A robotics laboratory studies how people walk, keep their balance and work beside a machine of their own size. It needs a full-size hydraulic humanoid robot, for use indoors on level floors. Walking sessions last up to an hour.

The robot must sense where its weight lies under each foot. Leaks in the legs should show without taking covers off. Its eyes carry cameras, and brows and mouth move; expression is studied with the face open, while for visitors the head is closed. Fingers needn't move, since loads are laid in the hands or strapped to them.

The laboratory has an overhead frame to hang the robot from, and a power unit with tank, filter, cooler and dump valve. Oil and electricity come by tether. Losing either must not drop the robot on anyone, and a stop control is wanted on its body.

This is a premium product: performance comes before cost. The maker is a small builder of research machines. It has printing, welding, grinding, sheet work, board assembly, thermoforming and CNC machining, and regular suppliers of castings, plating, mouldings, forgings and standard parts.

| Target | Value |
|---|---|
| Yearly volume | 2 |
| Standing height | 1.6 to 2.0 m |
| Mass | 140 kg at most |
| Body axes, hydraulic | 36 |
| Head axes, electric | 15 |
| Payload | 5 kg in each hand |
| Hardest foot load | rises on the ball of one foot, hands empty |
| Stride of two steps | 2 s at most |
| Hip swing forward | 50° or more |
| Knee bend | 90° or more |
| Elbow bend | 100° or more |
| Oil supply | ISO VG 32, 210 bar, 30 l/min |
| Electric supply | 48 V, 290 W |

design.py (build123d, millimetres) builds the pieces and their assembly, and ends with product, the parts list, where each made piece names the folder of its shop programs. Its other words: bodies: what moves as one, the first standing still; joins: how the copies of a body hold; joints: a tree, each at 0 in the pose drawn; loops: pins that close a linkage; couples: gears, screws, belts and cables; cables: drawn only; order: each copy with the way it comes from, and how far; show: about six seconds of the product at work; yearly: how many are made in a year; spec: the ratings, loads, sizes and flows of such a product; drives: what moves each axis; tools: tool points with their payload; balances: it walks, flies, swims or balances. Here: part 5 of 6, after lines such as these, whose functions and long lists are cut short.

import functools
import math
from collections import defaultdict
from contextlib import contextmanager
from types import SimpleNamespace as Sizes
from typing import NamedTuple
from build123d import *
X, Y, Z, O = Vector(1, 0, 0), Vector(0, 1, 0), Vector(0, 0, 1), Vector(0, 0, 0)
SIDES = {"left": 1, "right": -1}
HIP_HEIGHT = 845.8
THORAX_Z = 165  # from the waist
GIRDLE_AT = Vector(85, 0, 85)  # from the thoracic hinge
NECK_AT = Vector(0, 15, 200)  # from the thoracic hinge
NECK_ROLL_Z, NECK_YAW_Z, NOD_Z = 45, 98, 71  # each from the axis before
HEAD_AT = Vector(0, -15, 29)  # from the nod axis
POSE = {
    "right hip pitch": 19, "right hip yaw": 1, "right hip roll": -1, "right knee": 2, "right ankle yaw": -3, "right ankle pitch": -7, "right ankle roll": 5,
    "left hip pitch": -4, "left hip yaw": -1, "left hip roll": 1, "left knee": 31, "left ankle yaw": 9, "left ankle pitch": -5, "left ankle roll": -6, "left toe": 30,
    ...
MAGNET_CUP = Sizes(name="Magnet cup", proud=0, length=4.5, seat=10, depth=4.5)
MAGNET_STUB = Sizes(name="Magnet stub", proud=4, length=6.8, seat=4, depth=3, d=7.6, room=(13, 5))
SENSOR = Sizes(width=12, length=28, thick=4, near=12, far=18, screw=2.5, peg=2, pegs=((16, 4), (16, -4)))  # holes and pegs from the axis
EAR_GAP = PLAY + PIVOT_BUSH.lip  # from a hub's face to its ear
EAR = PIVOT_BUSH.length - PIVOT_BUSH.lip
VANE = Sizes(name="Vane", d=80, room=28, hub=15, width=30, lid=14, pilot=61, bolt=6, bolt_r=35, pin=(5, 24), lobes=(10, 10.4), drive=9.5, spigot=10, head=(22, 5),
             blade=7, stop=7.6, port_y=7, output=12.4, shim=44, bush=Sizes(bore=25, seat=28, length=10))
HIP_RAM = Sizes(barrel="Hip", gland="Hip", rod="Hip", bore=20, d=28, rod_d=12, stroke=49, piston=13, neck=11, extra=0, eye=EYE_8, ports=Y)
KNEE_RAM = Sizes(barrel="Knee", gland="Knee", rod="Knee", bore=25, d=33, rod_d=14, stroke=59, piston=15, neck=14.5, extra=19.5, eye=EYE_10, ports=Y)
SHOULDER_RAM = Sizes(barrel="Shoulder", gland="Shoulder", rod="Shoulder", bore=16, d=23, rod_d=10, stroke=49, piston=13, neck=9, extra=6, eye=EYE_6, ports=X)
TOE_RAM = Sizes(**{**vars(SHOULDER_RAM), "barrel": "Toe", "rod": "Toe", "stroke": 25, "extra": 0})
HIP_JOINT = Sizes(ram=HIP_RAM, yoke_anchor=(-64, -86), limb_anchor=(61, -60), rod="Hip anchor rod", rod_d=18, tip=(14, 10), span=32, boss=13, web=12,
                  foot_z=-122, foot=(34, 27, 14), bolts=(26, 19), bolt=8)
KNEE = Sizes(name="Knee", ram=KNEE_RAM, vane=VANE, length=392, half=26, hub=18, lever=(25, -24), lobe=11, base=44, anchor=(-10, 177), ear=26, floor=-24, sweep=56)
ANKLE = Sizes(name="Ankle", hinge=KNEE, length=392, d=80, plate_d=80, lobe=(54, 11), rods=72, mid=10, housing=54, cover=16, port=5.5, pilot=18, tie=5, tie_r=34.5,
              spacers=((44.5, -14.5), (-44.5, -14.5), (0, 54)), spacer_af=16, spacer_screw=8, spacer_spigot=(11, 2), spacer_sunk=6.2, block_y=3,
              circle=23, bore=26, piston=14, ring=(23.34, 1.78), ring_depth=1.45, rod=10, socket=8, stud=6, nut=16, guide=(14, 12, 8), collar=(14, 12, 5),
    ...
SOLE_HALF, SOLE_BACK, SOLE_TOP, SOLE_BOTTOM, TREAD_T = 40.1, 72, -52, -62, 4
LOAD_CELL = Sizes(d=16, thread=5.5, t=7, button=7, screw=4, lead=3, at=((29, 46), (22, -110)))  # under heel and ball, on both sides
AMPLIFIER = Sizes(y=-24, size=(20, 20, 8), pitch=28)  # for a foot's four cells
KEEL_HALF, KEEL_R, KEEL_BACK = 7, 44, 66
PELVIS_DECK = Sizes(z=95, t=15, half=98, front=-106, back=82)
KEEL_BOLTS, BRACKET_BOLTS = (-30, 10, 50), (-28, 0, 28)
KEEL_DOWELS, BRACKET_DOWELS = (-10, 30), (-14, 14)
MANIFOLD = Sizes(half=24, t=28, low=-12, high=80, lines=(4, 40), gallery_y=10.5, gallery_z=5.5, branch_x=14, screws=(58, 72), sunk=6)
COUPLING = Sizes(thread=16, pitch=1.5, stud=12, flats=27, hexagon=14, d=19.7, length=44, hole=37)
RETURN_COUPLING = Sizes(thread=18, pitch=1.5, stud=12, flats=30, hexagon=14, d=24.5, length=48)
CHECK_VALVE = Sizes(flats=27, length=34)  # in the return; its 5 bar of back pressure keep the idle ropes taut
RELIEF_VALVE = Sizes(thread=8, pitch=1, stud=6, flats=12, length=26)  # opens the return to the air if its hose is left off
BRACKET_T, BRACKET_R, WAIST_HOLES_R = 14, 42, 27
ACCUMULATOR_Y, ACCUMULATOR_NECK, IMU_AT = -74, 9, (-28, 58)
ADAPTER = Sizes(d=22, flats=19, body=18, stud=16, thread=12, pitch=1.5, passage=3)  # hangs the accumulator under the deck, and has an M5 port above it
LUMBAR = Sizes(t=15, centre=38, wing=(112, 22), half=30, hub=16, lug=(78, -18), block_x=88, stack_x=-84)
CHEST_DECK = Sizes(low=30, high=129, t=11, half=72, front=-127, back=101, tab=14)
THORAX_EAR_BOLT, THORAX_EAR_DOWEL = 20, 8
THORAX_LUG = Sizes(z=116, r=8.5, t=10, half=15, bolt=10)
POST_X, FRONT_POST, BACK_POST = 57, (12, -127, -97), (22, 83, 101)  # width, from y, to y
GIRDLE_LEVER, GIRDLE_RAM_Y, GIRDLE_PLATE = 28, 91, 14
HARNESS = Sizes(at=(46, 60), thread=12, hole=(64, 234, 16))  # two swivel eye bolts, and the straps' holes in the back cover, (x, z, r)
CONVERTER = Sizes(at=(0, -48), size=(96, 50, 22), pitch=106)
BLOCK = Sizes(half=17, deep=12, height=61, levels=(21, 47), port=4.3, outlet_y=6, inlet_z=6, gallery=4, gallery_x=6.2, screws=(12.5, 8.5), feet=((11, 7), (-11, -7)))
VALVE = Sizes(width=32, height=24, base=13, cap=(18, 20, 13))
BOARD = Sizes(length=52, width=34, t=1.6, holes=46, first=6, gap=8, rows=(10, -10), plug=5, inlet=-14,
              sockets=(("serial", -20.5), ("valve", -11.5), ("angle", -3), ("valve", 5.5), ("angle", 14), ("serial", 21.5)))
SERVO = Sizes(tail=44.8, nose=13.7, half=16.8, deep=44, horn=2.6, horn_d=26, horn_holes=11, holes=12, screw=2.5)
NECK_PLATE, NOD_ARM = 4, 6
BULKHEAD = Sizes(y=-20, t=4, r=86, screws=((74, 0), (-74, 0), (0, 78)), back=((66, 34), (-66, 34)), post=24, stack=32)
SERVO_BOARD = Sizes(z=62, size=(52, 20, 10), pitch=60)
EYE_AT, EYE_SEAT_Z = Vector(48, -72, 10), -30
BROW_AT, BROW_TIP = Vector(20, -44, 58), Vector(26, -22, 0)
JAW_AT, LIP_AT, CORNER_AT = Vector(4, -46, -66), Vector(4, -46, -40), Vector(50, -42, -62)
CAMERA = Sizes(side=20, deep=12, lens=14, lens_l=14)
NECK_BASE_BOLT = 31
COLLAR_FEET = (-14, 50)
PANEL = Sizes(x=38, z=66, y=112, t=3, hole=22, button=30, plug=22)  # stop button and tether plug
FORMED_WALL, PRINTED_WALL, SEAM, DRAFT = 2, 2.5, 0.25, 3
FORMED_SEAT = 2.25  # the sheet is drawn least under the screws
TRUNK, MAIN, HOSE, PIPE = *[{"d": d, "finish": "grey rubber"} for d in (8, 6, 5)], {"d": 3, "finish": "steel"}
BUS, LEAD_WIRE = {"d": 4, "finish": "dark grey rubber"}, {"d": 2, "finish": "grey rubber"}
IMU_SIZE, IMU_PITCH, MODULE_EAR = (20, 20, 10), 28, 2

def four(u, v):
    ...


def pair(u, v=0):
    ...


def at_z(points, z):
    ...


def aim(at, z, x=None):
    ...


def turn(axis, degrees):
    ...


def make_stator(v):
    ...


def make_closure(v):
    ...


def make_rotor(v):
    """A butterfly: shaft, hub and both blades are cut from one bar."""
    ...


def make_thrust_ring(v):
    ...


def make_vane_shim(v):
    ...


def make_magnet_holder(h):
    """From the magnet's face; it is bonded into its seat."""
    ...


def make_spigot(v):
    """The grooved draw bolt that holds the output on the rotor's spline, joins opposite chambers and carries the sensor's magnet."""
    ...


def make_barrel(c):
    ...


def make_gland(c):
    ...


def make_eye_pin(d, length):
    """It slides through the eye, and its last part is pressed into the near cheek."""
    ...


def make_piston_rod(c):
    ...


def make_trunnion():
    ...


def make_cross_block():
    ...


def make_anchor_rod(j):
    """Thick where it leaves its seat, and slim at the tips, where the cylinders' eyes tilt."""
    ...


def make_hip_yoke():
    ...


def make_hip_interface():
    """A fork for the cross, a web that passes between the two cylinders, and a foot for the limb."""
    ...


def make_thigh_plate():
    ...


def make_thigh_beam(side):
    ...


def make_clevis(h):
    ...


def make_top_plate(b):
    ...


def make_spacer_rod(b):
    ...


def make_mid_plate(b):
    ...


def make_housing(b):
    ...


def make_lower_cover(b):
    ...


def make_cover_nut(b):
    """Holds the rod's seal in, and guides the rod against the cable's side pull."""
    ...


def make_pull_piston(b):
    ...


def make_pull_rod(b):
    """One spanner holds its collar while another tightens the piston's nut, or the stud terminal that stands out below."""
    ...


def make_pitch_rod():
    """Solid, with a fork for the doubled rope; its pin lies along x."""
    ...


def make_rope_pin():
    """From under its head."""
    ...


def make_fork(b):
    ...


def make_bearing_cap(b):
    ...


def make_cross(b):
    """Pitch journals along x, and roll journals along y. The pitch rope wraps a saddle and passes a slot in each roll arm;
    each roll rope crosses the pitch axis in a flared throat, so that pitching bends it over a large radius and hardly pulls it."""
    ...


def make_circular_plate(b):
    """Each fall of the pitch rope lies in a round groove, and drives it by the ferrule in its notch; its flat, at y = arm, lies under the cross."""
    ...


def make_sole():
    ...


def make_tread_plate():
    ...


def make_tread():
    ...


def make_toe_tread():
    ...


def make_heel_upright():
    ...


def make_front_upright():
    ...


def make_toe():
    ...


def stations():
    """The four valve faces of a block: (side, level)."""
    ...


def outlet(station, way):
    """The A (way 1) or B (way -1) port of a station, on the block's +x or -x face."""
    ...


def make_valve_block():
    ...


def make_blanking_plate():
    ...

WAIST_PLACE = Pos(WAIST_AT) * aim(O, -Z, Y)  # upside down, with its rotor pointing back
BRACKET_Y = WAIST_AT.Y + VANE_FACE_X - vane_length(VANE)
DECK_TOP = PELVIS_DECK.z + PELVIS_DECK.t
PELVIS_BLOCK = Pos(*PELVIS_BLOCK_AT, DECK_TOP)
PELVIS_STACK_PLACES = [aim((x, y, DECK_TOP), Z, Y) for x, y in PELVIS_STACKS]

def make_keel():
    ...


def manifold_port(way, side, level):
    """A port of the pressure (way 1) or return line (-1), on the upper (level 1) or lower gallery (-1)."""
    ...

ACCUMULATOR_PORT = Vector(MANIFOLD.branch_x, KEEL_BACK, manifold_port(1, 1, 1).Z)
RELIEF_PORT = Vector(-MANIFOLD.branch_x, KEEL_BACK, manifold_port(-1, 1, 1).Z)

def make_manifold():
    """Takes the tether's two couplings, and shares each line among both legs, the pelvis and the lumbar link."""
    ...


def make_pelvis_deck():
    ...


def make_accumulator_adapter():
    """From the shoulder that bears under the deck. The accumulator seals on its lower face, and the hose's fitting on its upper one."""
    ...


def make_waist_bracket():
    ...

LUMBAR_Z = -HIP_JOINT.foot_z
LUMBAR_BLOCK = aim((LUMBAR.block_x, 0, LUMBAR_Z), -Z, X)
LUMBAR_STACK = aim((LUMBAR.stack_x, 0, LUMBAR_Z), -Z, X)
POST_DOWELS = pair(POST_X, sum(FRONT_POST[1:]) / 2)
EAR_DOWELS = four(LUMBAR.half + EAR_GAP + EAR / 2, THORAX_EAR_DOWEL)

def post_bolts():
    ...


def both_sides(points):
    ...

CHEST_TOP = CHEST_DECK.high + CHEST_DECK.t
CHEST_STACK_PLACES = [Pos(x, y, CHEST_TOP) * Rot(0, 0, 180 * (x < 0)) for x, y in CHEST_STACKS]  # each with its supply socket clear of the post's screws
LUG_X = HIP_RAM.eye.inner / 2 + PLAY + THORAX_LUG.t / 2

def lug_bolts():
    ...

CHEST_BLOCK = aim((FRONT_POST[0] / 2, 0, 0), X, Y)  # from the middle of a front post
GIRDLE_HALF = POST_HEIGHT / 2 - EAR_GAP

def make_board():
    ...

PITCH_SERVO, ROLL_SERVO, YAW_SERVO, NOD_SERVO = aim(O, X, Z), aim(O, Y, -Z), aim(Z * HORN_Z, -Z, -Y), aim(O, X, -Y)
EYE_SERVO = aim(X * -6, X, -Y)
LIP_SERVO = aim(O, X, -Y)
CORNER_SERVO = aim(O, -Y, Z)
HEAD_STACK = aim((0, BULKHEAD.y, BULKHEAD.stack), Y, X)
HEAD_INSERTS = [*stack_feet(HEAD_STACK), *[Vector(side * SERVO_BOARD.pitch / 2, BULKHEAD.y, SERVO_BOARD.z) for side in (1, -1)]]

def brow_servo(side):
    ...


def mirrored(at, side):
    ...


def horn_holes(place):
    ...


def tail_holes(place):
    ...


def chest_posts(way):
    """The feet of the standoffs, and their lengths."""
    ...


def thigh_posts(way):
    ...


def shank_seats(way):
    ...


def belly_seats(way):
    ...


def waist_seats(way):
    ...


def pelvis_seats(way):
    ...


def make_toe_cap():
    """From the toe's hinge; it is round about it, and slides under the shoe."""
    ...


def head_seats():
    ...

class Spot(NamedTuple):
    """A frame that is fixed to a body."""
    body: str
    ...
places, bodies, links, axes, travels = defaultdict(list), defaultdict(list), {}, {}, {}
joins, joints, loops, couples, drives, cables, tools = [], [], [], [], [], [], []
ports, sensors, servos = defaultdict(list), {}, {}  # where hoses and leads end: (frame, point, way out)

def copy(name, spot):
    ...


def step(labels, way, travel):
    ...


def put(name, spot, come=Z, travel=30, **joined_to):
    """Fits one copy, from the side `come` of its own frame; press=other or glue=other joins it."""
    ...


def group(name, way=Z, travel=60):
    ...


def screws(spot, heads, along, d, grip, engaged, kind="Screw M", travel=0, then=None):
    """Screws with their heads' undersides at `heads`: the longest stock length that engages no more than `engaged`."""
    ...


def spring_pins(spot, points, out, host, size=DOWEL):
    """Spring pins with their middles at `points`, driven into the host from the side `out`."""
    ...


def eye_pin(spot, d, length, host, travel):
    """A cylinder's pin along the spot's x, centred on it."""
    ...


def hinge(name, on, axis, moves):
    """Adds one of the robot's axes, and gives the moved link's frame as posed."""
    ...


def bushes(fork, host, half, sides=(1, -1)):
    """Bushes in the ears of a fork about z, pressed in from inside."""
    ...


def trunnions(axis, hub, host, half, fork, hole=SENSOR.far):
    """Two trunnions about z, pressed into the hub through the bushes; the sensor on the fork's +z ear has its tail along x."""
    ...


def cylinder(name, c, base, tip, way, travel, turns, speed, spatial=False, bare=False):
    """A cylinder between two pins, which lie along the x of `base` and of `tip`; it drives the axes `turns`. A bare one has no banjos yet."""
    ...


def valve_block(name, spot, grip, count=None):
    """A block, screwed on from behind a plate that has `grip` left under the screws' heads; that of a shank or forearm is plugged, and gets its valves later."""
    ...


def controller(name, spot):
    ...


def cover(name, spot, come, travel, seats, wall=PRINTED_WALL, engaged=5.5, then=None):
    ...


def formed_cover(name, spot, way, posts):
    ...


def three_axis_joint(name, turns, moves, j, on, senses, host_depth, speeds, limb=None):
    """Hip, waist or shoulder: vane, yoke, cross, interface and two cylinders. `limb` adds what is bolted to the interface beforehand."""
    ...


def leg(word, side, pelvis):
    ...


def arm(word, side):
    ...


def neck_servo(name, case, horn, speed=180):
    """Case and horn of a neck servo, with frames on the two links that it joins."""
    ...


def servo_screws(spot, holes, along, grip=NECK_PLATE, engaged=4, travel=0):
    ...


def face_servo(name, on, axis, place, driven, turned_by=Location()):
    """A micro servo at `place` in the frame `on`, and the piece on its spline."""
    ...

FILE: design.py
def head(thorax):
    base = thorax * Pos(NECK_AT)
    bracket = hinge("neck pitch", base, X, "neck bracket")
    mast = hinge("neck roll", bracket * Pos(0, 0, NECK_ROLL_Z), Y, "neck mast")
    link = hinge("neck yaw", mast * Pos(0, 0, NECK_YAW_Z), Z, "nod link")
    nod = hinge("nod", link * Pos(0, 0, NOD_Z), X, "head")
    skull = links["head"] = nod * Pos(HEAD_AT)
    with group("neck base", base.way(Z), 10):
        put("Neck base", base)
        neck_servo("neck pitch", base * PITCH_SERVO, bracket * PITCH_SERVO)
        servo_screws(base, tail_holes(PITCH_SERVO), Z)
    screws(base, [(side * NECK_BASE_BOLT, 0, -SERVO.tail - 5.2) for side in (1, -1)], -Z, 5, NECK_AT.Z - CHEST_TOP - SERVO.tail - 5.2, 10)
    put("Neck bracket", bracket, X, 10)
    servo_screws(bracket, horn_holes(PITCH_SERVO), -X, engaged=2.4)
    neck_servo("neck roll", mast * ROLL_SERVO, bracket * Pos(0, 0, NECK_ROLL_Z) * ROLL_SERVO)
    servo_screws(bracket, horn_holes(Pos(Z * NECK_ROLL_Z) * ROLL_SERVO), -Y, engaged=2.4)
    put("Collar", thorax * Pos(0, NECK_AT.Y, 0), Z, 160)
    screws(thorax, [(0, y, CHEST_TOP + PRINTED_WALL) for y in COLLAR_FEET], -Z, 3, PRINTED_WALL, 5.5)
    with group("neck mast", mast.way(Z), 20):
        neck_servo("neck yaw", link * YAW_SERVO, mast * Pos(0, 0, NECK_YAW_Z) * YAW_SERVO)
        put("Neck mast", mast, -Z, 10)
        servo_screws(mast, horn_holes(Pos(Z * NECK_YAW_Z) * YAW_SERVO), Z, engaged=2.4, travel=60)
    servo_screws(mast, tail_holes(ROLL_SERVO), -Z)
    put("Nod link", link, Y, 10)
    servo_screws(link, tail_holes(YAW_SERVO), -Y)
    neck_servo("nod", link * Pos(0, 0, NOD_Z) * NOD_SERVO, nod * NOD_SERVO)
    servo_screws(link, tail_holes(Pos(Z * NOD_Z) * NOD_SERVO), -Y)
    with group("face", skull.way(X), 10):
        frame = put("Skull frame", skull)
        for foot in HEAD_INSERTS:
            put("Threaded insert", skull * aim(foot, Y), Z, 8, press=frame)
        controller("head", skull * HEAD_STACK)
        links["servo board"] = skull * aim((0, BULKHEAD.y, SERVO_BOARD.z), Y, X)
        module("Servo board", links["servo board"], SERVO_BOARD.pitch, 4)
        face_servo("jaw", skull * Pos(JAW_AT), X, LIP_SERVO, "Lip lever")
        face_servo("upper lip", skull * Pos(LIP_AT), X, LIP_SERVO, "Lip lever")
        eyes, _ = face_servo("eye tilt", skull * Pos(0, EYE_AT.Y, EYE_AT.Z), X, EYE_SERVO, "Eye bar")
        for word, side in SIDES.items():
            eye, mount = face_servo(f"{word} eye pan", eyes * Pos(side * EYE_AT.X, 0, EYE_SEAT_Z), Z, turn(Z, 90 - 90 * side), "Camera mount")
            put("Camera", eye * Pos(0, 0, -EYE_SEAT_Z), -Y, 10, glue=mount)
            servos[f"{word} camera"] = eye, (0, 0, CAMERA.side / 2 - EYE_SEAT_Z), Z
            brow, _ = face_servo(f"{word} brow lift", skull * Pos(mirrored(BROW_AT, side)), X, brow_servo(side), f"{word.title()} brow arm")
            face_servo(f"{word} brow tilt", brow * Pos(mirrored(BROW_TIP, side)), Y * side, CORNER_SERVO, "Face bar", CORNER_SERVO)
            face_servo(f"{word} lip corner", skull * Pos(mirrored(CORNER_AT, side)), Y * side, CORNER_SERVO, "Face bar", CORNER_SERVO)
    servo_screws(nod, horn_holes(NOD_SERVO), -X, NOD_ARM, 2.4)
    with group("face shell", skull.way(-Y), 130):
        face = put("Front head shell", skull)
        for word in SIDES:
            put(f"{word.title()} eye lens", skull, -Y, 40, glue=face)
    screws(skull, [(x, BULKHEAD.y, z) for x, z in BULKHEAD.screws], -Y, 2.9, BULKHEAD.t, 8, "Tapping screw ")
    put("Back head shell", skull, Y, 100)
    screws(skull, [seat.at + Y * PRINTED_WALL for seat in head_seats()], -Y, 2.9, PRINTED_WALL, 8, "Tapping screw ", 120)


def pelvis_frame():
    pelvis, d = links.setdefault("pelvis", Spot("pelvis", Pos(0, 0, HIP_HEIGHT))), PELVIS_DECK
    deck = put("Pelvis deck", pelvis)
    spring_pins(pelvis, [(x, BRACKET_Y - BRACKET_T / 2, DECK_TOP) for x in BRACKET_DOWELS], Z, deck)
    spring_pins(pelvis, [(0, y, d.z) for y in KEEL_DOWELS], -Z, deck)
    put("Waist bracket", pelvis, Z, 12)
    screws(pelvis, [(x, BRACKET_Y - BRACKET_T / 2, d.z + 8.5) for x in BRACKET_BOLTS], Z, 8, d.t - 8.5, 14)
    put("Keel", pelvis, -Z, 12)
    screws(pelvis, [(0, y, DECK_TOP) for y in KEEL_BOLTS], -Z, 8, d.t, 15)
    m, back = MANIFOLD, KEEL_BACK + MANIFOLD.t
    put("Manifold", pelvis, Y, 10)
    screws(pelvis, [(0, back - m.sunk, z) for z in m.screws], -Y, 5, m.t - m.sunk, 9)
    pressure, back_flow = (pelvis * aim((0, back, z), Y, X) for z in m.lines)
    put("Oil coupling", pressure, Z, COUPLING.stud + 1)
    put("Check valve", back_flow, Z, COUPLING.stud + 1)
    put("Return coupling", back_flow * Pos(0, 0, CHECK_VALVE.length), Z, RETURN_COUPLING.stud + 1)
    put("Relief valve", pelvis * aim(RELIEF_PORT, -Y, Z), Z, RELIEF_VALVE.stud + 1)
    put("Accumulator adapter", pelvis * Pos(0, ACCUMULATOR_Y, d.z), -Z, ADAPTER.stud + 1)
    put("Accumulator", pelvis * Pos(0, ACCUMULATOR_Y, d.z - ADAPTER.body), -Z, ACCUMULATOR_NECK + 3)
    valve_block("pelvis", pelvis * PELVIS_BLOCK, d.t - 5, 3)
    for name, place in zip(("left hip", "right hip", "waist"), PELVIS_STACK_PLACES):
        controller(name, pelvis * place)
    module("Inertial unit", pelvis * Pos(*IMU_AT, DECK_TOP), IMU_PITCH)
    return pelvis


def module(name, spot, pitch, engaged=6):
    put(name, spot, Z, 10)
    screws(spot, [(side * pitch / 2, 0, MODULE_EAR) for side in (1, -1)], -Z, 3, MODULE_EAR, engaged)


def torso(pelvis):
    lumbar = three_axis_joint("waist", ("roll", "yaw", "pitch"), "lumbar", HIP_JOINT, pelvis * WAIST_PLACE, (1, -1, 1, 1), BRACKET_T, (90, 60))
    lumbar = links["lumbar"] = lumbar * aim(O, -Z, Y).inverse()
    with group("lumbar plate", lumbar.way(Z), 80):
        plate = put("Lumbar plate", lumbar)
        valve_block("lumbar", lumbar * LUMBAR_BLOCK, LUMBAR.t - 5, 3)
        controller("thorax", lumbar * LUMBAR_STACK)
    screws(lumbar, at_z(four(*HIP_JOINT.bolts[::-1]), LUMBAR_Z + LUMBAR.t - 8.5), -Z, 8, LUMBAR.t - 8.5, HIP_JOINT.foot[2])
    thorax, d, axle = hinge("thoracic", lumbar * Pos(0, 0, THORAX_Z), X, "thorax"), CHEST_DECK, aim(O, X, Z)
    top, middle = d.low + d.t, (d.low + d.t + d.high) / 2
    with group("chest frame", thorax.way(Z), 40):
        decks = [put("Lower deck", thorax)]
        hubs = {word: thorax * Pos(mirrored(GIRDLE_AT, side)) * turn(Z, 90 - 90 * side) for word, side in SIDES.items()}
        for hub in hubs.values():
            bushes(hub, decks[0], GIRDLE_HALF, (-1,))
        spring_pins(thorax, at_z(EAR_DOWELS, d.low), -Z, decks[0])
        spring_pins(thorax, at_z(POST_DOWELS, top), Z, decks[0])
        for way in (0, 180):
            ear = thorax * turn(Z, way)
            bushes(ear * axle, put("Thorax ear", ear * Pos(LUMBAR.half + EAR_GAP, 0, 0), -Z, 12), LUMBAR.half, (1,))
        screws(thorax, at_z(four(LUMBAR.half + EAR_GAP + EAR / 2, THORAX_EAR_BOLT), top - 6.2), -Z, 6, d.t - 6.2, 12)
        posts = {}
        for word, side in SIDES.items():
            post = thorax * Pos(side * POST_X, sum(FRONT_POST[1:]) / 2, middle) * turn(Z, 90 - 90 * side)
            with group(f"{word} front post", thorax.way(Z), 12):
                put("Front post", post)
                valve_block(f"{word} chest", post * CHEST_BLOCK, FRONT_POST[0], 4)
            posts[word] = put("Back post", thorax * Pos(side * POST_X, sum(BACK_POST[1:]) / 2, middle), Z, 10)
        screws(thorax, at_z(post_bolts(), d.low), Z, 5, d.t, 9)
        with group("upper deck", thorax.way(Z), 20):
            decks.append(put("Upper deck", thorax))
            spring_pins(thorax, at_z(POST_DOWELS, d.high), -Z, decks[1])
            step([copy("Eye bolt", thorax * Pos(at)) for at in at_z(pair(*HARNESS.at), CHEST_TOP)], thorax.way(Z), 20)
            lugs = [put("Thorax lug", thorax * Pos(side * LUG_X, LUMBAR.lug[0], THORAX_LUG.z), -Z, 10) for side in (1, -1)]
            screws(thorax, at_z(lug_bolts(), CHEST_TOP), -Z, 5, d.t, 7.5)
            for hub in hubs.values():
                bushes(hub, decks[1], GIRDLE_HALF, (1,))
        screws(thorax, at_z(post_bolts(), CHEST_TOP), -Z, 5, d.t, 9)
        for (word, hub), side in zip(hubs.items(), SIDES.values()):
            girdle = hinge(f"{word} girdle", hub, Z * -side, f"{word} girdle")
            base, tip = thorax * aim((side * POST_X, GIRDLE_RAM_Y, GIRDLE_AT.Z), Z, X * side), girdle * aim(X * -GIRDLE_LEVER, Y, Z)
            cylinder(f"{word} girdle cylinder", TOE_RAM, base, tip, thorax.way(-Y), 25, [f"{word} girdle"], 30, spatial=True)
            eye_pin(base, TOE_RAM.eye.pin, 20, posts[word], 24)
            part = put("Girdle", girdle, X, 60)
            eye_pin(tip, TOE_RAM.eye.pin, 24, part, 25)
            trunnions(f"{word} girdle", girdle, part, GIRDLE_HALF, hub * turn(Z, 180), SENSOR.near)
    trunnions("thoracic", lumbar * Pos(0, 0, THORAX_Z) * axle, plate, LUMBAR.half, thorax * axle)
    base, tip = thorax * Pos(0, LUMBAR.lug[0], THORAX_LUG.z), lumbar * Pos(0, LUMBAR.lug[0], THORAX_Z + LUMBAR.lug[1])
    cylinder("thoracic cylinder", HIP_RAM, base * turn(Z, 180), tip, thorax.way(Y), 50, ["thoracic"], 80)
    eye_pin(base, HIP_RAM.eye.pin, 28, lugs[0], 29)
    eye_pin(tip, HIP_RAM.eye.pin, 28, plate, 32)
    for name, place in zip(("left shoulder", "right shoulder"), CHEST_STACK_PLACES):
        controller(name, thorax * place)
    module("Power module", thorax * Pos(*CONVERTER.at, CHEST_TOP), CONVERTER.pitch)
    return thorax


def dress(pelvis, thorax):
    for word, way in (("front", -1), ("back", 1)):
        cover(f"{word.title()} waist cover", pelvis, Y * way, 110, waist_seats(way))
        with group(f"{word} pelvis cover", pelvis.way(Y * way), 130):
            put(f"{word.title()} pelvis cover", pelvis)
            for name, side in (("Stop button", 1), ("Tether plug", -1)) if way > 0 else ():
                put(name, seat := pelvis * aim((side * PANEL.x, PANEL.y, PANEL.z), Y), Z, 32)
                put("Panel nut", seat * aim(Z * -PANEL.t, -Z), Z, 30)
        screws(pelvis, [seat.at + seat.out * PRINTED_WALL for seat in pelvis_seats(way)], Y * -way, 4, PRINTED_WALL, 6)
        cover(f"{word.title()} belly cover", links["lumbar"], Y * way, 150, belly_seats(way))
        formed_cover(f"{word.title()} chest cover", thorax, way, chest_posts(way))
        for side in SIDES:
            formed_cover(f"{side.title()} {word} thigh cover", links[f"{side} thigh"], way, thigh_posts(way))
            cover(f"{word.title()} shank cover", links[f"{side} shank"], Y * way, 80, shank_seats(way), FORMED_SEAT)


def build():
    pelvis = pelvis_frame()
    for word, side in SIDES.items():
        leg(word, side, pelvis)
    thorax = torso(pelvis)
    for word, side in SIDES.items():
        arm(word, side)
    head(thorax)
    dress(pelvis, thorax)


build()


# The points that each hose and lead passes, in the frames of the links that it is tied to; three more numbers give its direction there.
# Between its last tie on one link and its first on the next it hangs in a bow, which is longer than those two ties ever lie apart
WAYS = {
    "accumulator": [("pelvis", [(21, -18, 105)])],
    "pelvis pressure": [("pelvis", [(97, 26, 117, -9, 2, 7)])],
    "left chest pressure": [("lumbar", [(97, -12, 52)])],
    "left forearm pressure": [("left girdle", [(67, 25, -37, 1, 9, 6)]), ("left upper arm", [(17, 48, -54, -2, 0, -9), (-31, 28, -237, 1, 1, -9)]),
        ("left elbow clevis", [(43, -2, -46)])],
    "left thigh pressure": [("pelvis", [(76, 26, 40, 9, -2, 5)]), ("left thigh", [(47, 55, -73, -5, -2, -9), (21, 43, -112), (27, 26, -144, 4, -9, 0)])],
    "left shank pressure": [("left thigh", [(14, 14, -241), (18, 27, -284, 7, 7, -9)]), ("left knee clevis", [(45, 3, -28, -1, 5, -9)])],
    "lumbar pressure": [("pelvis", [(-14, 30, 122, 3, 4, 9)]), ("lumbar", [(113, 1, 112, -8, -3, 9)])],
    "right chest pressure": [("pelvis", [(44, 4, 180, -5, -9, 0)]), ("lumbar", [(74, -38, 95, 9, -7, 9)])],
    "right forearm pressure": [("thorax", [(-136, -101, 79, 2, 9, 5)]), ("right shoulder cross", [(1, 39, -14, -4, 2, -9)]), ("right upper arm", [(36, -28, -153),
        (14, -6, -241, -6, 9, -5)]), ("right forearm", [(18, -33, 221, 8, 1, -9), (39, -21, 193)])],
    "right thigh pressure": [("pelvis", [(-75, 28, 35, -9, -2, 3)]), ("right thigh", [(-45, 56, -42, 5, 6, -9), (-12, 46, -104), (26, 14, -145, -1, -3, 1)])],
    "right shank pressure": [("right thigh", [(13, 17, -248), (17, 22, -278, 3, 5, -9)]), ("right knee clevis", [(46, 9, -38, -1, 5, -9)])],
    "left hip pitch A": [("pelvis", [(102, 17, 104)])],
    "right hip pitch A": [("pelvis", [(62, -4, 177)])],
    "waist roll A": [("pelvis", [(73, -4, 133)])],
    "waist first cylinder A": [("lumbar", [(100, 39, 83)])],
    "waist second cylinder A": [("lumbar", [(103, 41, 57)])],
    "thoracic cylinder A": [("thorax", [(77, 50, 39)])],
    "left hip first cylinder A": [("left thigh", [(35, 50, -136)])],
    "left hip second cylinder A": [("left thigh", [(13, -38, -128)])],
    "left knee cylinder A": [("left thigh", [(26, 21, -191, -5, 2, -9)])],
    "left ankle pitch A": [("left shank", [(31, 24, 210)])],
    "left ankle yaw A": [("left shank", [(20, -30, 248), (-9, -43, 258, -9, 3, 5)])],
    "left toe cylinder A": [("left shank", [(25, -37, 181, 1, 3, -9), (20, -25, 96, -4, 9, -7)]), ("left ankle cross", [(11, 0, 28)])],
    "left girdle cylinder A": [("left girdle cylinder barrel", [(11, -15, 73)])],
    "left shoulder first cylinder A": [("left girdle", [(-11, 16, 12, 6, 9, -7)])],
    "left shoulder second cylinder A": [("thorax", [(120, -35, 31), (97, -26, 35, -3, -1, 2)])],
    "left wrist pitch A": [("left forearm", [(23, 30, 114), (25, 33, 90)])],
    "left wrist yaw A": [("left forearm", [(16, -33, 139), (-11, -42, 132, -9, 3, 2)])],
    "left wrist roll A": [("left forearm", [(41, 3, 108)])],
    "left elbow cylinder A": [("left forearm", [(42, -13, 167, 0, -7, 9)]), ("left elbow clevis", [(4, -17, -11, -6, 9, 5)]),
        ("left upper arm", [(11, -8, -240, 7, -9, 4)]), ("left elbow cylinder barrel", [(9, 17, 42)])],
    "right hip first cylinder A": [("right thigh", [(12, -32, -138)])],
    "right hip second cylinder A": [("right thigh", [(11, 57, -142)])],
    "right knee cylinder A": [("right thigh", [(27, -14, -162), (0, -4, -200, -2, 9, -2)])],
    "right ankle pitch A": [("right shank", [(32, 26, 206)])],
    "right ankle yaw A": [("right shank", [(28, 5, 252, 8, 0, 9)]), ("right knee clevis", [(-14, -41, -120, -9, 1, 1)])],
    "right toe cylinder A": [("right shank", [(16, 26, 86, -4, -6, -9)]), ("right foot", [(42, -83, -45, -4, -9, 9)])],
    "right girdle cylinder A": [("thorax", [(-129, -111, 45)])],
    "right shoulder pitch A": [("thorax", [(-113, -136, 66)])],
    "right shoulder first cylinder A": [("thorax", [(-88, -127, 128), (-84, -38, 137)])],
    "right shoulder second cylinder A": [("thorax", [(-97, -115, 132)]), ("right girdle", [(-11, -15, 18)])],
    "right wrist pitch A": [("right forearm", [(39, 19, 112, -2, 3, -3)])],
    "right wrist yaw A": [("right forearm", [(18, -31, 137), (0, -43, 131, -1, 0, 0)])],
    "right wrist roll A": [("right forearm", [(40, -13, 106, 2, 0, -9)])],
    "right elbow cylinder A": [("right forearm", [(44, 2, 171), (16, -29, 234, -5, 0, 9)]), ("right upper arm", [(-12, -2, -242, -6, -9, 1)])],
    "pelvis return": [("pelvis", [(28, 32, 93, 0, -1, 3)])],
    "left chest return": [("thorax", [(75, -124, 26)])],
    "left forearm return": [("thorax", [(110, 4, 29, 4, 9, -2)]), ("left shoulder yoke", [(-33, 21, -37, -1, -9, 4)]),
        ("left upper arm", [(-16, -18, -211, 7, 4, -9), (-8, 13, -260, 3, 4, -9)]), ("left forearm", [(-22, -38, 171), (-22, -7, 139, -3, 5, -9)])],
    "left thigh return": [("pelvis", [(38, 67, 39, 8, -9, 8)]), ("left thigh", [(48, 17, -58, -4, -1, -9), (-19, 32, -141), (-26, 15, -142)])],
    "left shank return": [("left thigh", [(-12, 19, -257, 1, 0, -9), (-39, 24, -331), (-42, 2, -393)]), ("left knee clevis", [(-44, 2, -113)])],
    "lumbar return": [("pelvis", [(-36, 34, 88)]), ("lumbar", [(62, 25, 68, 0, -7, 9)])],
    "right chest return": [("lumbar", [(-29, 26, 17), (-70, -18, 87, -5, -9, 9)])],
    "right forearm return": [("right shoulder cross", [(-17, 33, -28, -2, 9, -7)]), ("right upper arm", [(35, 31, -151, -2, 2, -9), (37, 13, -255, -2, 4, -9)]),
        ("right forearm", [(-44, -4, 171, -1, 9, -7)])],
    "right thigh return": [("right thigh", [(-39, 18, -71, 4, 1, -9), (-21, 34, -138), (-28, 20, -147, -1, -9, 2)])],
    "right shank return": [("right thigh", [(-14, 16, -254), (-14, 15, -333, 3, -9, -7)]), ("right knee clevis", [(2, -5, -3, 1, -9, -5)]),
        ("right shank", [(-17, -44, 343, -4, 3, -9), (-31, -18, 242)])],
    "waist first cylinder B": [("lumbar", [(57, -11, 104, 3, -9, 8), (75, -63, 54, 4, 8, -9)])],
    "waist second cylinder B": [("lumbar", [(26, -67, 50, -6, -9, 9)])],
    "thoracic cylinder B": [("thorax", [(27, 106, 9)])],
    "left hip first cylinder B": [("left thigh", [(-33, 48, -140)])],
    "left hip second cylinder B": [("left thigh", [(-10, -36, -125), (-11, -16, -79)])],
    "left knee cylinder B": [("left thigh", [(-36, 32, -202, -8, 3, -9)])],
    "left ankle pitch B": [("left shank", [(-20, -35, 208)])],
    "left ankle yaw B": [("left shank", [(-21, -30, 248), (17, -43, 251, 3, 1, 3)])],
    "left ankle roll B": [("left shank", [(-37, 12, 210)])],
    "left toe cylinder B": [("left shank", [(16, 40, 71, 2, -3, -9), (44, -2, 0)])],
    "left girdle cylinder B": [("thorax", [(50, -130, 96)])],
    "left shoulder pitch B": [("thorax", [(106, -138, 65)])],
    "left shoulder first cylinder B": [("thorax", [(104, -105, 171)])],
    "left shoulder second cylinder B": [("thorax", [(100, -131, 119), (78, -54, 137, -1, 3, -9)])],
    "left wrist pitch B": [("left forearm", [(-24, -31, 114), (-28, -31, 94)])],
    "left wrist yaw B": [("left forearm", [(-18, -28, 138), (3, -44, 140, 9, 0, 4)])],
    "left wrist roll B": [("left forearm", [(-40, -7, 106)])],
    "left elbow cylinder B": [("left upper arm", [(38, -12, -273)])],
    "right hip first cylinder B": [("right thigh", [(3, -57, -150)])],
    "right hip second cylinder B": [("right thigh", [(-34, 23, -182, -8, 9, 9), (-46, 39, -151, -7, 7, 9)])],
    "right knee cylinder B": [("right thigh", [(-13, 64, -203)])],
    "right ankle pitch B": [("right shank", [(-23, -31, 212)])],
    "right ankle yaw B": [("right shank", [(-16, -34, 249), (21, -40, 254, 9, 3, 8)])],
    "right ankle roll B": [("right shank", [(-40, 13, 204)])],
    "right toe cylinder B": [("right shank", [(-38, 20, 102), (-41, -5, 1, -1, -9, -3)]), ("right toe cylinder barrel", [(-1, 15, 24)])],
    "right girdle cylinder B": [("thorax", [(-68, -20, 53)])],
    "right shoulder first cylinder B": [("right shoulder yoke", [(-62, 63, -6)])],
    "right shoulder second cylinder B": [("right girdle", [(-37, -4, 15)])],
    "right wrist pitch B": [("right forearm", [(-10, -40, 106)])],
    "right wrist yaw B": [("right forearm", [(-18, -27, 137), (0, -41, 138, 9, -1, 4)])],
    "right wrist roll B": [("right forearm", [(-40, 8, 106, -4, 0, -9)])],
    "right elbow cylinder B": [("right forearm", [(-40, -19, 169, 1, -3, 2)]), ("right elbow cylinder barrel", [(3, -32, 155, -1, 7, -9)])],
    "left hip pitch valve": [("pelvis", [(51, -27, 135)])],
    "left hip pitch sensor": [("pelvis", [(31, -11, 122)])],
    "right hip pitch valve": [("pelvis", [(-20, -34, 149)])],
    "right hip pitch sensor": [("pelvis", [(-30, -6, 114)])],
    "waist roll sensor": [("pelvis", [(-2, -92, 148)])],
    "waist first cylinder valve": [("lumbar", [(89, 48, 89)])],
    "waist yaw sensor": [("waist yoke", [(-19, -20, 33)])],
    "waist second cylinder valve": [("pelvis", [(-54, 13, 147)])],
    "waist pitch sensor": [("lumbar", [(29, 23, 16)])],
    "thoracic cylinder valve": [("lumbar", [(-51, -28, 110)])],
    "thoracic sensor": [("thorax", [(39, -40, 13)])],
    "left hip first cylinder valve": [("pelvis", [(37, -14, 112), (65, -29, 39, 5, -1, -9)]), ("left thigh", [(-22, 48, -117, -2, 9, -4)])],
    "left hip yaw sensor": [("pelvis", [(98, 24, 92, -9, 5, 1)])],
    "left hip second cylinder valve": [("pelvis", [(35, -18, 118)]), ("left thigh", [(70, 18, -43)])],
    "left hip roll sensor": [("pelvis", [(107, -15, 110)]), ("left thigh", [(4, 36, -30)])],
    "left knee cylinder valve": [("left thigh", [(-28, 46, -217)])],
    "left knee sensor": [("left thigh", [(53, 7, -341)])],
    "left ankle pitch valve": [("left thigh", [(10, 35, -306), (11, -17, -368)]), ("left shank", [(-35, -32, 309, -1, 6, -9)])],
    "left ankle pitch sensor": [("left thigh", [(-42, 26, -305, -8, -9, 4)]), ("left shank", [(-40, 20, 353, -1, 3, -9), (12, 37, 53), (34, 0, -26)])],
    "left ankle yaw valve": [("left thigh", [(29, 19, -340)]), ("left shank", [(32, -14, 261, -2, -3, 1)])],
    "left ankle yaw sensor": [("left thigh", [(11, 11, -334, 0, -9, -7)]), ("left knee clevis", [(-2, -22, -34)])],
    "left ankle roll valve": [("left thigh", [(-35, 17, -362)]), ("left shank", [(-6, 44, 226, 9, 3, 1)])],
    "left ankle roll sensor": [("left thigh", [(-14, 43, -282)]), ("left knee clevis", [(-22, -27, -23, -9, 2, -5)]), ("left shank", [(-34, -36, 251),
        (-33, -21, 102), (-13, -16, 66)]), ("left foot", [(-8, 68, -25, 9, -1, -1)])],
    "left toe cylinder valve": [("left thigh", [(32, 18, -341, 3, -4, -9)]), ("left shank", [(12, 41, 262, -9, 4, -2)])],
    "left toe sensor": [("left thigh", [(4, 48, -276, -9, -5, -8)]), ("left knee clevis", [(7, -25, -16, 2, -9, -7)]), ("left shank", [(19, -38, 245),
        (25, -21, -14, 2, 3, -9)]), ("left foot", [(43, -99, -39)])],
    "left girdle cylinder valve": [("thorax", [(48, -143, 121)])],
    "left girdle sensor": [("thorax", [(48, -54, 165)])],
    "left shoulder pitch valve": [("thorax", [(82, -64, 126)])],
    "left shoulder pitch sensor": [("thorax", [(64, -98, 167)]), ("left girdle", [(55, 1, -29, 0, 0, 1)])],
    "left shoulder first cylinder valve": [("thorax", [(42, -110, 168)])],
    "left shoulder yaw sensor": [("left shoulder yoke", [(-25, -22, -31)])],
    "left shoulder roll sensor": [("left shoulder yoke", [(-29, -33, 10), (-27, 27, 7, -2, 8, -9)])],
    "left wrist pitch valve": [("left upper arm", [(8, -48, -173), (-29, -13, -243)]), ("left forearm", [(24, -32, 132, -9, -9, -2)])],
    "left wrist pitch sensor": [("left upper arm", [(9, -35, -184), (0, 19, -263, -5, 5, -9)]), ("left forearm", [(39, -20, 147), (37, -21, 107), (28, -20, 27)])],
    "left wrist yaw valve": [("left upper arm", [(-19, -39, -174), (-34, -10, -259)]), ("left forearm", [(13, -39, 152, -9, -4, 2)])],
    "left wrist yaw sensor": [("left upper arm", [(-20, -45, -165)]), ("left elbow clevis", [(0, -22, -27, 3, 1, -9)])],
    "left wrist roll valve": [("left upper arm", [(29, -27, -184), (37, 2, -261)]), ("left forearm", [(-27, 30, 135, 9, 8, -3)])],
    "left wrist roll sensor": [("left upper arm", [(19, -39, -170, 9, 2, -7)]), ("left elbow clevis", [(-35, 5, -1)]), ("left forearm", [(-42, 4, 99, 1, 4, -9),
        (-17, 24, 22), (-10, 12, -5, -4, -3, -9)]), ("left hand", [(-8, 39, -24)])],
    "left elbow cylinder valve": [("left upper arm", [(24, -45, -142), (38, -1, -253)]), ("left forearm", [(-29, 15, 192, 3, 9, 2)])],
    "left elbow sensor": [("left upper arm", [(-6, -47, -142), (-36, -2, -248)])],
    "right hip first cylinder valve": [("pelvis", [(-104, -15, 89, 4, -3, -9)]), ("right thigh", [(-71, 23, -69)])],
    "right hip yaw sensor": [("pelvis", [(-108, 27, 100, 3, 9, 2)])],
    "right hip second cylinder valve": [("right thigh", [(-37, 14, -48, 1, 0, -3), (-11, 44, -138)])],
    "right hip roll sensor": [("pelvis", [(-95, -38, 131, -1, 0, -9)]), ("right thigh", [(-22, 31, -22)])],
    "right knee cylinder valve": [("right thigh", [(27, 46, -207)])],
    "right knee sensor": [("right thigh", [(-7, 52, -238), (-40, 10, -358)])],
    "right ankle pitch valve": [("right thigh", [(2, 46, -291), (38, 18, -359)]), ("right shank", [(27, -20, 245, -6, -9, -2)])],
    "right ankle pitch sensor": [("right thigh", [(-9, 13, -334, 0, -9, 2)]), ("right shank", [(9, -41, 360, 5, -7, -9), (32, -31, 305), (16, -24, 0)])],
    "right ankle yaw valve": [("right thigh", [(10, 15, -331, 0, -9, 2)]), ("right shank", [(11, -39, 359, 5, -5, -9), (-13, -43, 287)])],
    "right ankle yaw sensor": [("right thigh", [(14, 7, -330, 0, -9, -4)]), ("right knee clevis", [(-4, -22, -34)])],
    "right ankle roll valve": [("right thigh", [(-30, 28, -324, -2, -4, -9)]), ("right shank", [(-22, 37, 235)])],
    "right ankle roll sensor": [("right thigh", [(-29, 26, -296, -3, -1, 0)]), ("right shank", [(-43, 4, 361), (-34, 47, 164), (-12, 16, 33)]),
        ("right foot", [(-16, 70, -29, 9, 2, 0)])],
    "right toe cylinder valve": [("right thigh", [(35, 25, -344)]), ("right shank", [(11, 42, 256, -9, 4, -4)])],
    "right toe sensor": [("right thigh", [(23, 39, -289)]), ("right knee clevis", [(16, -26, -20, 9, -2, -6)]), ("right shank", [(29, -33, 264, -3, 1, -9),
        (46, 11, 194), (39, 19, 101), (13, 18, 20, -4, -9, 5)]), ("right foot", [(40, -99, -34)])],
    "right girdle cylinder valve": [("thorax", [(-59, -144, 89)])],
    "right girdle sensor": [("thorax", [(-55, -55, 159)])],
    "right shoulder pitch valve": [("thorax", [(-71, -144, 115)])],
    "right shoulder pitch sensor": [("thorax", [(-66, -110, 171)]), ("right girdle", [(55, -1, -30, 0, -1, 9)])],
    "right shoulder first cylinder valve": [("thorax", [(-38, -86, 179)])],
    "right shoulder yaw sensor": [("right shoulder yoke", [(-64, 51, 45), (-28, 19, -30)])],
    "right shoulder roll sensor": [("thorax", [(-79, 44, 121, 4, 5, -9)])],
    "right wrist pitch valve": [("right upper arm", [(16, -41, -174), (12, 12, -255, 0, 5, -9)]), ("right forearm", [(30, -35, 172, 6, 7, -9)])],
    "right wrist pitch sensor": [("right upper arm", [(6, -29, -191), (12, -3, -237, -5, 9, -1)]), ("right forearm", [(0, -37, 222, 1, -1, -3), (26, -31, 82),
        (21, -24, 49)])],
    "right wrist yaw valve": [("right upper arm", [(0, -33, -181), (6, -17, -219, 4, 9, -5)]), ("right forearm", [(2, -39, 221), (-1, -44, 173)])],
    "right wrist yaw sensor": [("right upper arm", [(-18, -33, -182), (-18, -8, -244, 9, 3, -4)]), ("right elbow clevis", [(0, -20, -27)])],
    "right wrist roll valve": [("right upper arm", [(22, -47, -138), (34, -9, -273)]), ("right forearm", [(-23, 37, 138, 9, 6, -1)])],
    "right wrist roll sensor": [("right upper arm", [(-28, -22, -188, -4, 5, -9)]), ("right forearm", [(29, 26, 189, -1, 6, -9), (-4, 42, 97)]),
        ("right hand", [(-25, 14, -18, 7, 9, -2), (-7, 38, -25)])],
    "right elbow cylinder valve": [("right upper arm", [(30, -44, -142), (36, -7, -266)]), ("right forearm", [(-26, 24, 186, 4, 9, 5)])],
    "right elbow sensor": [("right upper arm", [(5, -49, -126), (36, 0, -249)])],
    "neck pitch lead": [("nod link", [(-24, -8, 22, 4, 2, -9)])],
    "neck roll lead": [("neck mast", [(-23, -9, 98, 2, 4, -9)])],
    "neck yaw lead": [("nod link", [(-23, 10, 53)])],
    "jaw lead": [("head", [(32, -14, 29)])],
    "upper lip lead": [("head", [(-29, -3, 30)])],
    "eye tilt lead": [("head", [(13, -22, 90)])],
    "left eye pan lead": [("head", [(32, -11, 34)])],
    "left camera lead": [("head", [(14, 0, 9)])],
    "left brow lift lead": [("head", [(-21, -24, 89)])],
    "left brow tilt lead": [("head", [(19, -17, 84)])],
    "left lip corner lead": [("head", [(10, 0, 25)])],
    "right eye pan lead": [("head", [(-29, -13, 33, -1, -2, -9)])],
    "right camera lead": [("head", [(-23, -15, 8)])],
    "right brow lift lead": [("head", [(-9, -23, 88)])],
    "right brow tilt lead": [("head", [(-20, -8, 79)])],
    "right lip corner lead": [("head", [(9, 1, 44)])],
    "left foot load": [("left thigh", [(-41, 43, -291), (-47, 7, -385)]), ("left shank", [(-35, -10, 266, 2, -3, 0), (-37, -31, 134)]),
        ("left ankle cross", [(-15, -5, 23, -3, -2, -1)])],
    "left load cell 1": [("left foot", [(14, 4, -45)])],
    "left load cell 3": [("left foot", [(28, -41, -45)])],
    "left load cell 4": [("left foot", [(-28, -41, -45)])],

    "right foot load": [("right thigh", [(-16, 47, -284), (-9, 0, -340, 3, -9, -7)]), ("right knee clevis", [(-20, -26, -25, -9, 1, -3)]),
        ("right shank", [(-35, -35, 252), (-35, -30, 126)]), ("right ankle cross", [(-14, -6, 21, -3, -2, -1)])],
    "right load cell 3": [("right foot", [(28, -41, -45)])],
    "right load cell 4": [("right foot", [(-28, -41, -45)])],
    "converter supply": [("pelvis", [(-31, 86, 102)]), ("thorax", [(-65, 30, 125, 9, -2, 4)])],
    "stop button": [("pelvis", [(8, 86, 101)]), ("thorax", [(-62, 6, 125)])],
    "stop loop": [("pelvis", [(4, 86, 96)])],
    "waist supply": [("thorax", [(-55, -52, 163), (-104, -22, 28, -9, -2, -9)])],
    "thorax supply": [("thorax", [(-55, 7, 128, -2, 2, -9)])],
    "servo supply": [("neck mast", [(-6, -17, 57, 9, -1, 4)]), ("head", [(49, 7, 32)])],
    "waist bus": [("pelvis", [(-99, 38, 86), (-92, 54, 119)])],
    "thorax bus": [("lumbar", [(-31, 9, -22, -2, 1, 9), (-60, -35, 77)])],
    "head bus": [("thorax", [(-4, -82, 152)]), ("neck mast", [(9, -11, 59, -9, -1, 6)])],
    "left hip bus": [("pelvis", [(-51, -13, 121), (38, -10, 114)])],
    "left knee bus": [("pelvis", [(47, -76, 119), (29, -37, 111)]), ("left thigh", [(72, 17, -59, -2, 1, -9)])],
    "left ankle bus": [("left thigh", [(-31, 41, -231), (24, 51, -246)])],
    "left shoulder bus": [("thorax", [(-56, 28, 53, 9, -1, 1)])],
    "left elbow bus": [("thorax", [(37, -88, 196)]), ("left girdle", [(17, -25, 17, -1, -9, -5)]), ("left shoulder cross", [(0, -38, -7, -1, 9, -9)]),
        ("left upper arm", [(-20, -42, -48)])],
    "left wrist bus": [("left upper arm", [(34, -35, -114), (-27, -43, -125)])],
    "right hip bus": [("pelvis", [(-103, 33, 128)])],
    "right knee bus": [("pelvis", [(-86, -74, 133, -2, 3, 2)]), ("right hip cross", [(-14, 19, 25, -2, 3, -9)]), ("right thigh", [(10, 25, -101, 1, 9, -9)])],
    "right ankle bus": [("right thigh", [(-34, 39, -226), (18, 57, -239)])],
    "right shoulder bus": [("lumbar", [(-51, -5, 115, 0, -9, 1)]), ("thorax", [(-88, -91, 121)])],
    "right elbow bus": [("thorax", [(-4, -110, 149, -2, -9, -1), (-48, -92, 153, -9, 7, 0)]), ("right shoulder yoke", [(-55, 67, 0, 9, -3, 2)])],
    "right wrist bus": [("right upper arm", [(-20, -26, -177, -9, 1, 6)])],
}


def route(name, kind, start, end, sunk=0):
    """A hose or lead between two ends, by the points that WAYS has for it; it may come up to its start from a hole so deep."""
    stops = [start, *[(links[link], at[:3], at[3:]) for link, points in WAYS.get(name, ()) for at in points], (*end[:2], -end[2])]
    points = [spot.point(at) for spot, at, _ in stops]
    ways = [spot.way(way) if way else (points[k] - points[k - 1]).normalized() + (points[k + 1] - points[k]).normalized() for k, (spot, _, way) in enumerate(stops)]
    cables.append({**kind, "through": [[spot.body, list(point), list(way.normalized())] for (spot, *_), point, way in zip(stops, points, ways)]})
    if sunk:
        cables[-1]["through"].insert(0, [start[0].body, list(points[0] - ways[0] * sunk), list(ways[0])])


def served():
    """For each valve block: the actuator on each of its valves, with its controller and the axis whose sensor goes with it."""
    blocks = {"pelvis": [(f"{word} hip pitch", f"{word} hip", f"{word} hip pitch") for word in SIDES] + [("waist roll", "waist", "waist roll")],
              "lumbar": [("waist first cylinder", "waist", "waist yaw"), ("waist second cylinder", "waist", "waist pitch"), ("thoracic cylinder", "thorax", "thoracic")]}
    for word in SIDES:
        for block, lines in {
            "thigh": [("hip first cylinder", "hip", "hip yaw"), ("hip second cylinder", "hip", "hip roll"), ("knee cylinder", "knee", "knee")],
            "shank": [("ankle pitch", "ankle", "ankle pitch"), ("ankle yaw", "ankle", "ankle yaw"), ("ankle roll", "ankle", "ankle roll"), ("toe cylinder", "ankle", "toe")],
            "chest": [("girdle cylinder", "shoulder", "girdle"), ("shoulder pitch", "shoulder", "shoulder pitch"),
                      ("shoulder first cylinder", "shoulder", "shoulder yaw"), ("shoulder second cylinder", "shoulder", "shoulder roll")],
            "forearm": [("wrist pitch", "wrist", "wrist pitch"), ("wrist yaw", "wrist", "wrist yaw"), ("wrist roll", "wrist", "wrist roll"), ("elbow cylinder", "elbow", "elbow")],
        }.items():
            blocks[f"{word} {block}"] = [[f"{word} {name}" for name in line] for line in lines]
    return blocks


def plumb():
    """Pressure (way 1) and return (way -1) from the manifold to every block, and from each valve to its actuator."""
    pelvis = links["pelvis"]
    route("accumulator", MAIN, (pelvis, ACCUMULATOR_PORT, -Y), (pelvis, (0, ACCUMULATOR_Y, PELVIS_DECK.z + ADAPTER.stud), Z))
    for way, line in ((1, "pressure"), (-1, "return")):
        side = {name: (links[f"{name} block"], (way * BLOCK.half, 0, BLOCK.inlet_z), X * way) for name in served()}
        top = {name: (links[f"{name} block"], (way * BLOCK.gallery_x, 0, BLOCK.height), Z) for name in served()}
        for (word, sign), trunk in zip(SIDES.items(), ("pelvis", "lumbar")):
            route(f"{trunk} {line}", TRUNK, (pelvis, manifold_port(way, sign, 1), X * sign), side[trunk])
            route(f"{word} chest {line}", MAIN, top["lumbar" if sign > 0 else "pelvis"], side[f"{word} chest"])
            route(f"{word} forearm {line}", MAIN, top[f"{word} chest"], side[f"{word} forearm"])
            route(f"{word} thigh {line}", TRUNK, (pelvis, manifold_port(way, sign, -1), X * sign), side[f"{word} thigh"])
            route(f"{word} shank {line}", MAIN, top[f"{word} thigh"], side[f"{word} shank"])
        for block, lines in served().items():
            for station, (actuator, *_) in zip(stations(), lines):
                start, end = (links[f"{block} block"], outlet(station, way), X * way), ports[actuator][way < 0]
                route(f"{actuator} {'A' if way > 0 else 'B'}", PIPE if start[0].body == end[0].body else HOSE, start, end)


def wire():
    used, rise = defaultdict(int), BOARD.first + 2 * BOARD.gap + 3 * BOARD.t + BOARD.plug

    def socket(name, kind):
        free = [(u, v, rise) for v in BOARD.rows for sort, u in BOARD.sockets if sort == kind][used[name, kind]]
        used[name, kind] += 1
        return links[f"{name} controller"], free, Z

    def bus(name, k):
        u, v = four(BOARD.length / 2, BOARD.rows[0])[k]
        return links[f"{name} controller"], (u, v, BOARD.first + BOARD.t + 2), X * math.copysign(1, u)

    for block, lines in served().items():
        for (side, level), (actuator, control, axis) in zip(stations(), lines):
            route(f"{actuator} valve", LEAD_WIRE, socket(control, "valve"), (links[f"{block} block"], (0, side * (BLOCK.deep + VALVE.base + VALVE.cap[2]), level), Y * side))
            route(f"{axis} sensor", LEAD_WIRE, socket(control, "angle"), sensors[axis])
    (length, _, height), board = SERVO_BOARD.size, links["servo board"]
    outputs = [(board, (u, v, height), Z) for v in (-5, 5) for u in range(-21, 22, 6)]
    for name, end in servos.items():
        route(f"{name} lead", LEAD_WIRE, socket("head", "serial") if "camera" in name else outputs.pop(0), end)
    route("servo commands", LEAD_WIRE, socket("head", "serial"), outputs.pop())
    pelvis, thorax = links["pelvis"], links["thorax"]
    route("inertial unit", LEAD_WIRE, socket("waist", "serial"), (pelvis, (*IMU_AT, DECK_TOP + IMU_SIZE[2]), Z))
    for word in SIDES:
        foot, (_, _, tall) = links[f"{word} foot"], AMPLIFIER.size
        route(f"{word} foot load", LEAD_WIRE, socket(f"{word} ankle", "serial"), (foot, (0, AMPLIFIER.y, SOLE_TOP + tall), Z))
        for k, (x, y) in enumerate(both_sides(LOAD_CELL.at), 1):
            inlet = foot, (math.copysign(7, x), AMPLIFIER.y + math.copysign(7, y), SOLE_TOP + tall), Z
            route(f"{word} load cell {k}", LEAD_WIRE, (foot, (x, y, SOLE_TOP), Z), inlet, SOLE_TOP - SOLE_BOTTOM - LOAD_CELL.t)
    tether = [(pelvis, (u - PANEL.x, PANEL.y - PANEL.plug, PANEL.z + v), -Y) for u, v in four(5, 4)]
    button = [(pelvis, (PANEL.x + u, PANEL.y - PANEL.button, PANEL.z), -Y) for u in (4, -4)]
    power = [(thorax, (u, CONVERTER.at[1], CHEST_TOP + CONVERTER.size[2]), Z) for u in range(-40, 41, 20)]
    route("converter supply", BUS, tether[1], power[0])
    route("stop button", LEAD_WIRE, button[0], power[3])
    route("stop loop", LEAD_WIRE, button[1], tether[0])
    for name, outlet_of in (("waist", power[1]), ("thorax", power[2])):
        route(f"{name} supply", BUS, outlet_of, (links[f"{name} controller"], (BOARD.inlet, -BOARD.width / 2, BOARD.first - 2), -Y))
    route("servo supply", BUS, power[4], (board, (length / 2, 0, height - 3), X))
    route("waist bus", BUS, tether[2], bus("waist", 0))
    route("thorax bus", BUS, bus("waist", 1), bus("thorax", 0))
    route("head bus", BUS, bus("right shoulder", 2), bus("head", 1))
    for k, word in enumerate(SIDES):
        for first, chain in ((bus("waist", 2 + k), ("hip", "knee", "ankle")), (bus("thorax", 2 + k), ("shoulder", "elbow", "wrist"))):
            for name in chain:
                route(f"{word} {name} bus", BUS, first, bus(f"{word} {name}", 0))
                first = bus(f"{word} {name}", 1)


plumb()
wire()


def other_side(pose):
    swap = {"left": "right", "right": "left"}
    return {" ".join(swap.get(word, word) for word in name.split()): -angle if name in ("waist roll", "waist yaw", "neck roll", "neck yaw") else angle
            for name, angle in pose.items()}


def move(pose, seconds):
    names = [d["joint"] for d in drives]
    return {"move": {name: travels[name](pose) if name in travels else pose.get(name, 0) - POSE.get(name, 0) for name in names}, "seconds": seconds}


PASSING = {"left hip pitch": 28, "left hip roll": 3, "left knee": 65, "left ankle pitch": -8, "right hip pitch": 4, "right hip roll": 2, "right knee": 8,
           "left shoulder roll": 12, "right shoulder roll": 12, "left elbow": 20, "right elbow": 20, "left wrist yaw": 30, "right wrist yaw": -30, "thoracic": 3}
OFFER = {**{f"{word} {name}": angle for word in SIDES for name, angle in {
    "hip pitch": 14, "hip roll": 4, "hip yaw": 6, "knee": 28, "ankle pitch": -14, "ankle roll": -4, "ankle yaw": 8, "girdle": 5, "shoulder pitch": 45,
    "shoulder roll": 16, "shoulder yaw": -6, "elbow": 75, "wrist yaw": 8, "wrist pitch": 15, "wrist roll": 10, "eye pan": 20, "brow lift": -8,
    "brow tilt": 12, "lip corner": 15}.items()},
    "waist pitch": 8, "waist yaw": 5, "thoracic": 6, "neck pitch": 6, "neck yaw": -30, "nod": 8, "eye tilt": 12, "jaw": 12, "upper lip": -5}
show = [move(PASSING, 0.7), move(other_side(POSE), 0.7), move(other_side(PASSING), 0.7), move(POSE, 0.7), move(OFFER, 1.8), move(POSE, 1.4)]

if __name__ == "__main__":
    assembly = Compound(children=[
        *[place * make_pelvis_deck() for place in places["Pelvis deck"]],  # Pelvis deck
        *[place * make_waist_bracket() for place in places["Waist bracket"]],  # Waist bracket
        *[place * make_keel() for place in places["Keel"]],  # Keel
        *[place * make_manifold() for place in places["Manifold"]],  # Manifold
        *[place * make_accumulator_adapter() for place in places["Accumulator adapter"]],  # Accumulator adapter
        *[place * make_valve_block() for place in places["Valve block"]],  # Valve block
        *[place * make_blanking_plate() for place in places["Blanking plate"]],  # Blanking plate
        *[place * make_board() for place in places["Network board"]],  # Network board
        *[place * make_board() for place in places["Processor board"]],  # Processor board
        *[place * make_board() for place in places["Connector board"]],  # Connector board
        *[place * make_closure(VANE) for place in places["Vane closure"]],  # Vane closure
        *[place * make_stator(VANE) for place in places["Vane stator"]],  # Vane stator
        *[place * make_rotor(VANE) for place in places["Vane rotor"]],  # Vane rotor
        *[place * make_vane_shim(VANE) for place in places["Vane shim"]],  # Vane shim
        *[place * make_thrust_ring(VANE) for place in places["Vane thrust ring"]],  # Vane thrust ring
        *[place * make_hip_yoke() for place in places["Hip yoke"]],  # Hip yoke
        *[place * make_anchor_rod(HIP_JOINT) for place in places["Hip anchor rod"]],  # Hip anchor rod
        *[place * make_spigot(VANE) for place in places["Vane spigot"]],  # Vane spigot
        *[place * make_magnet_holder(MAGNET_STUB) for place in places["Magnet stub"]],  # Magnet stub
        *[place * make_cross_block() for place in places["Cross block"]],  # Cross block
        *[place * make_trunnion() for place in places["Trunnion"]],  # Trunnion
        *[place * make_magnet_holder(MAGNET_CUP) for place in places["Magnet cup"]],  # Magnet cup
        *[place * make_hip_interface() for place in places["Hip interface"]],  # Hip interface
        *[place * make_thigh_plate() for place in places["Thigh plate"]],  # Thigh plate
        *[place * make_thigh_beam(1) for place in places["Left thigh beam"]],  # Left thigh beam
        *[place * make_barrel(HIP_RAM) for place in places["Hip barrel"]],  # Hip barrel
        *[place * make_piston_rod(HIP_RAM) for place in places["Hip piston rod"]],  # Hip piston rod
        *[place * make_gland(HIP_RAM) for place in places["Hip gland"]],  # Hip gland
        *[place * make_barrel(KNEE_RAM) for place in places["Knee barrel"]],  # Knee barrel
        *[place * make_piston_rod(KNEE_RAM) for place in places["Knee piston rod"]],  # Knee piston rod
        *[place * make_gland(KNEE_RAM) for place in places["Knee gland"]],  # Knee gland
        *[place * make_eye_pin(10, 50) for place in places["Eye pin 10x50"]],  # Eye pin 10x50
        *[place * make_clevis(KNEE) for place in places["Knee clevis"]],  # Knee clevis
        *[place * make_top_plate(ANKLE) for place in places["Ankle top plate"]],  # Ankle top plate
        *[place * make_spacer_rod(ANKLE) for place in places["Ankle spacer rod"]],  # Ankle spacer rod
        *[place * make_mid_plate(ANKLE) for place in places["Ankle mid plate"]],  # Ankle mid plate
        *[place * make_lower_cover(ANKLE) for place in places["Ankle lower cover"]],  # Ankle lower cover
        *[place * make_cover_nut(ANKLE) for place in places["Ankle cover nut"]],  # Ankle cover nut
        *[place * make_pull_rod(ANKLE) for place in places["Ankle pull rod"]],  # Ankle pull rod
        *[place * make_pitch_rod() for place in places["Ankle pitch rod"]],  # Ankle pitch rod
        *[place * make_rope_pin() for place in places["Ankle rope pin"]],  # Ankle rope pin
        *[place * make_pull_piston(ANKLE) for place in places["Ankle pull piston"]],  # Ankle pull piston
        *[place * make_housing(ANKLE) for place in places["Ankle housing"]],  # Ankle housing
        *[place * make_fork(ANKLE) for place in places["Ankle fork"]],  # Ankle fork
        *[place * make_cross(ANKLE) for place in places["Ankle cross"]],  # Ankle cross
        *[place * make_circular_plate(ANKLE) for place in places["Ankle circular plate"]],  # Ankle circular plate
        *[place * make_bearing_cap(ANKLE) for place in places["Ankle bearing cap"]],  # Ankle bearing cap
        *[place * make_heel_upright() for place in places["Heel upright"]],  # Heel upright
        *[place * make_front_upright() for place in places["Front upright"]],  # Front upright
        *[place * make_sole() for place in places["Sole"]],  # Sole
        *[place * make_toe() for place in places["Toe"]],  # Toe
        *[place * make_tread_plate() for place in places["Tread plate"]],  # Tread plate
        *[place * make_tread() for place in places["Tread"]],  # Tread
        *[place * make_toe_tread() for place in places["Toe tread"]],  # Toe tread
        *[place * make_barrel(TOE_RAM) for place in places["Toe barrel"]],  # Toe barrel
        *[place * make_piston_rod(TOE_RAM) for place in places["Toe piston rod"]],  # Toe piston rod
        *[place * make_gland(SHOULDER_RAM) for place in places["Shoulder gland"]],  # Shoulder gland
        *[place * make_eye_pin(6, 24) for place in places["Eye pin 6x24"]],  # Eye pin 6x24
        *[place * make_toe_cap() for place in places["Toe cap"]],  # Toe cap
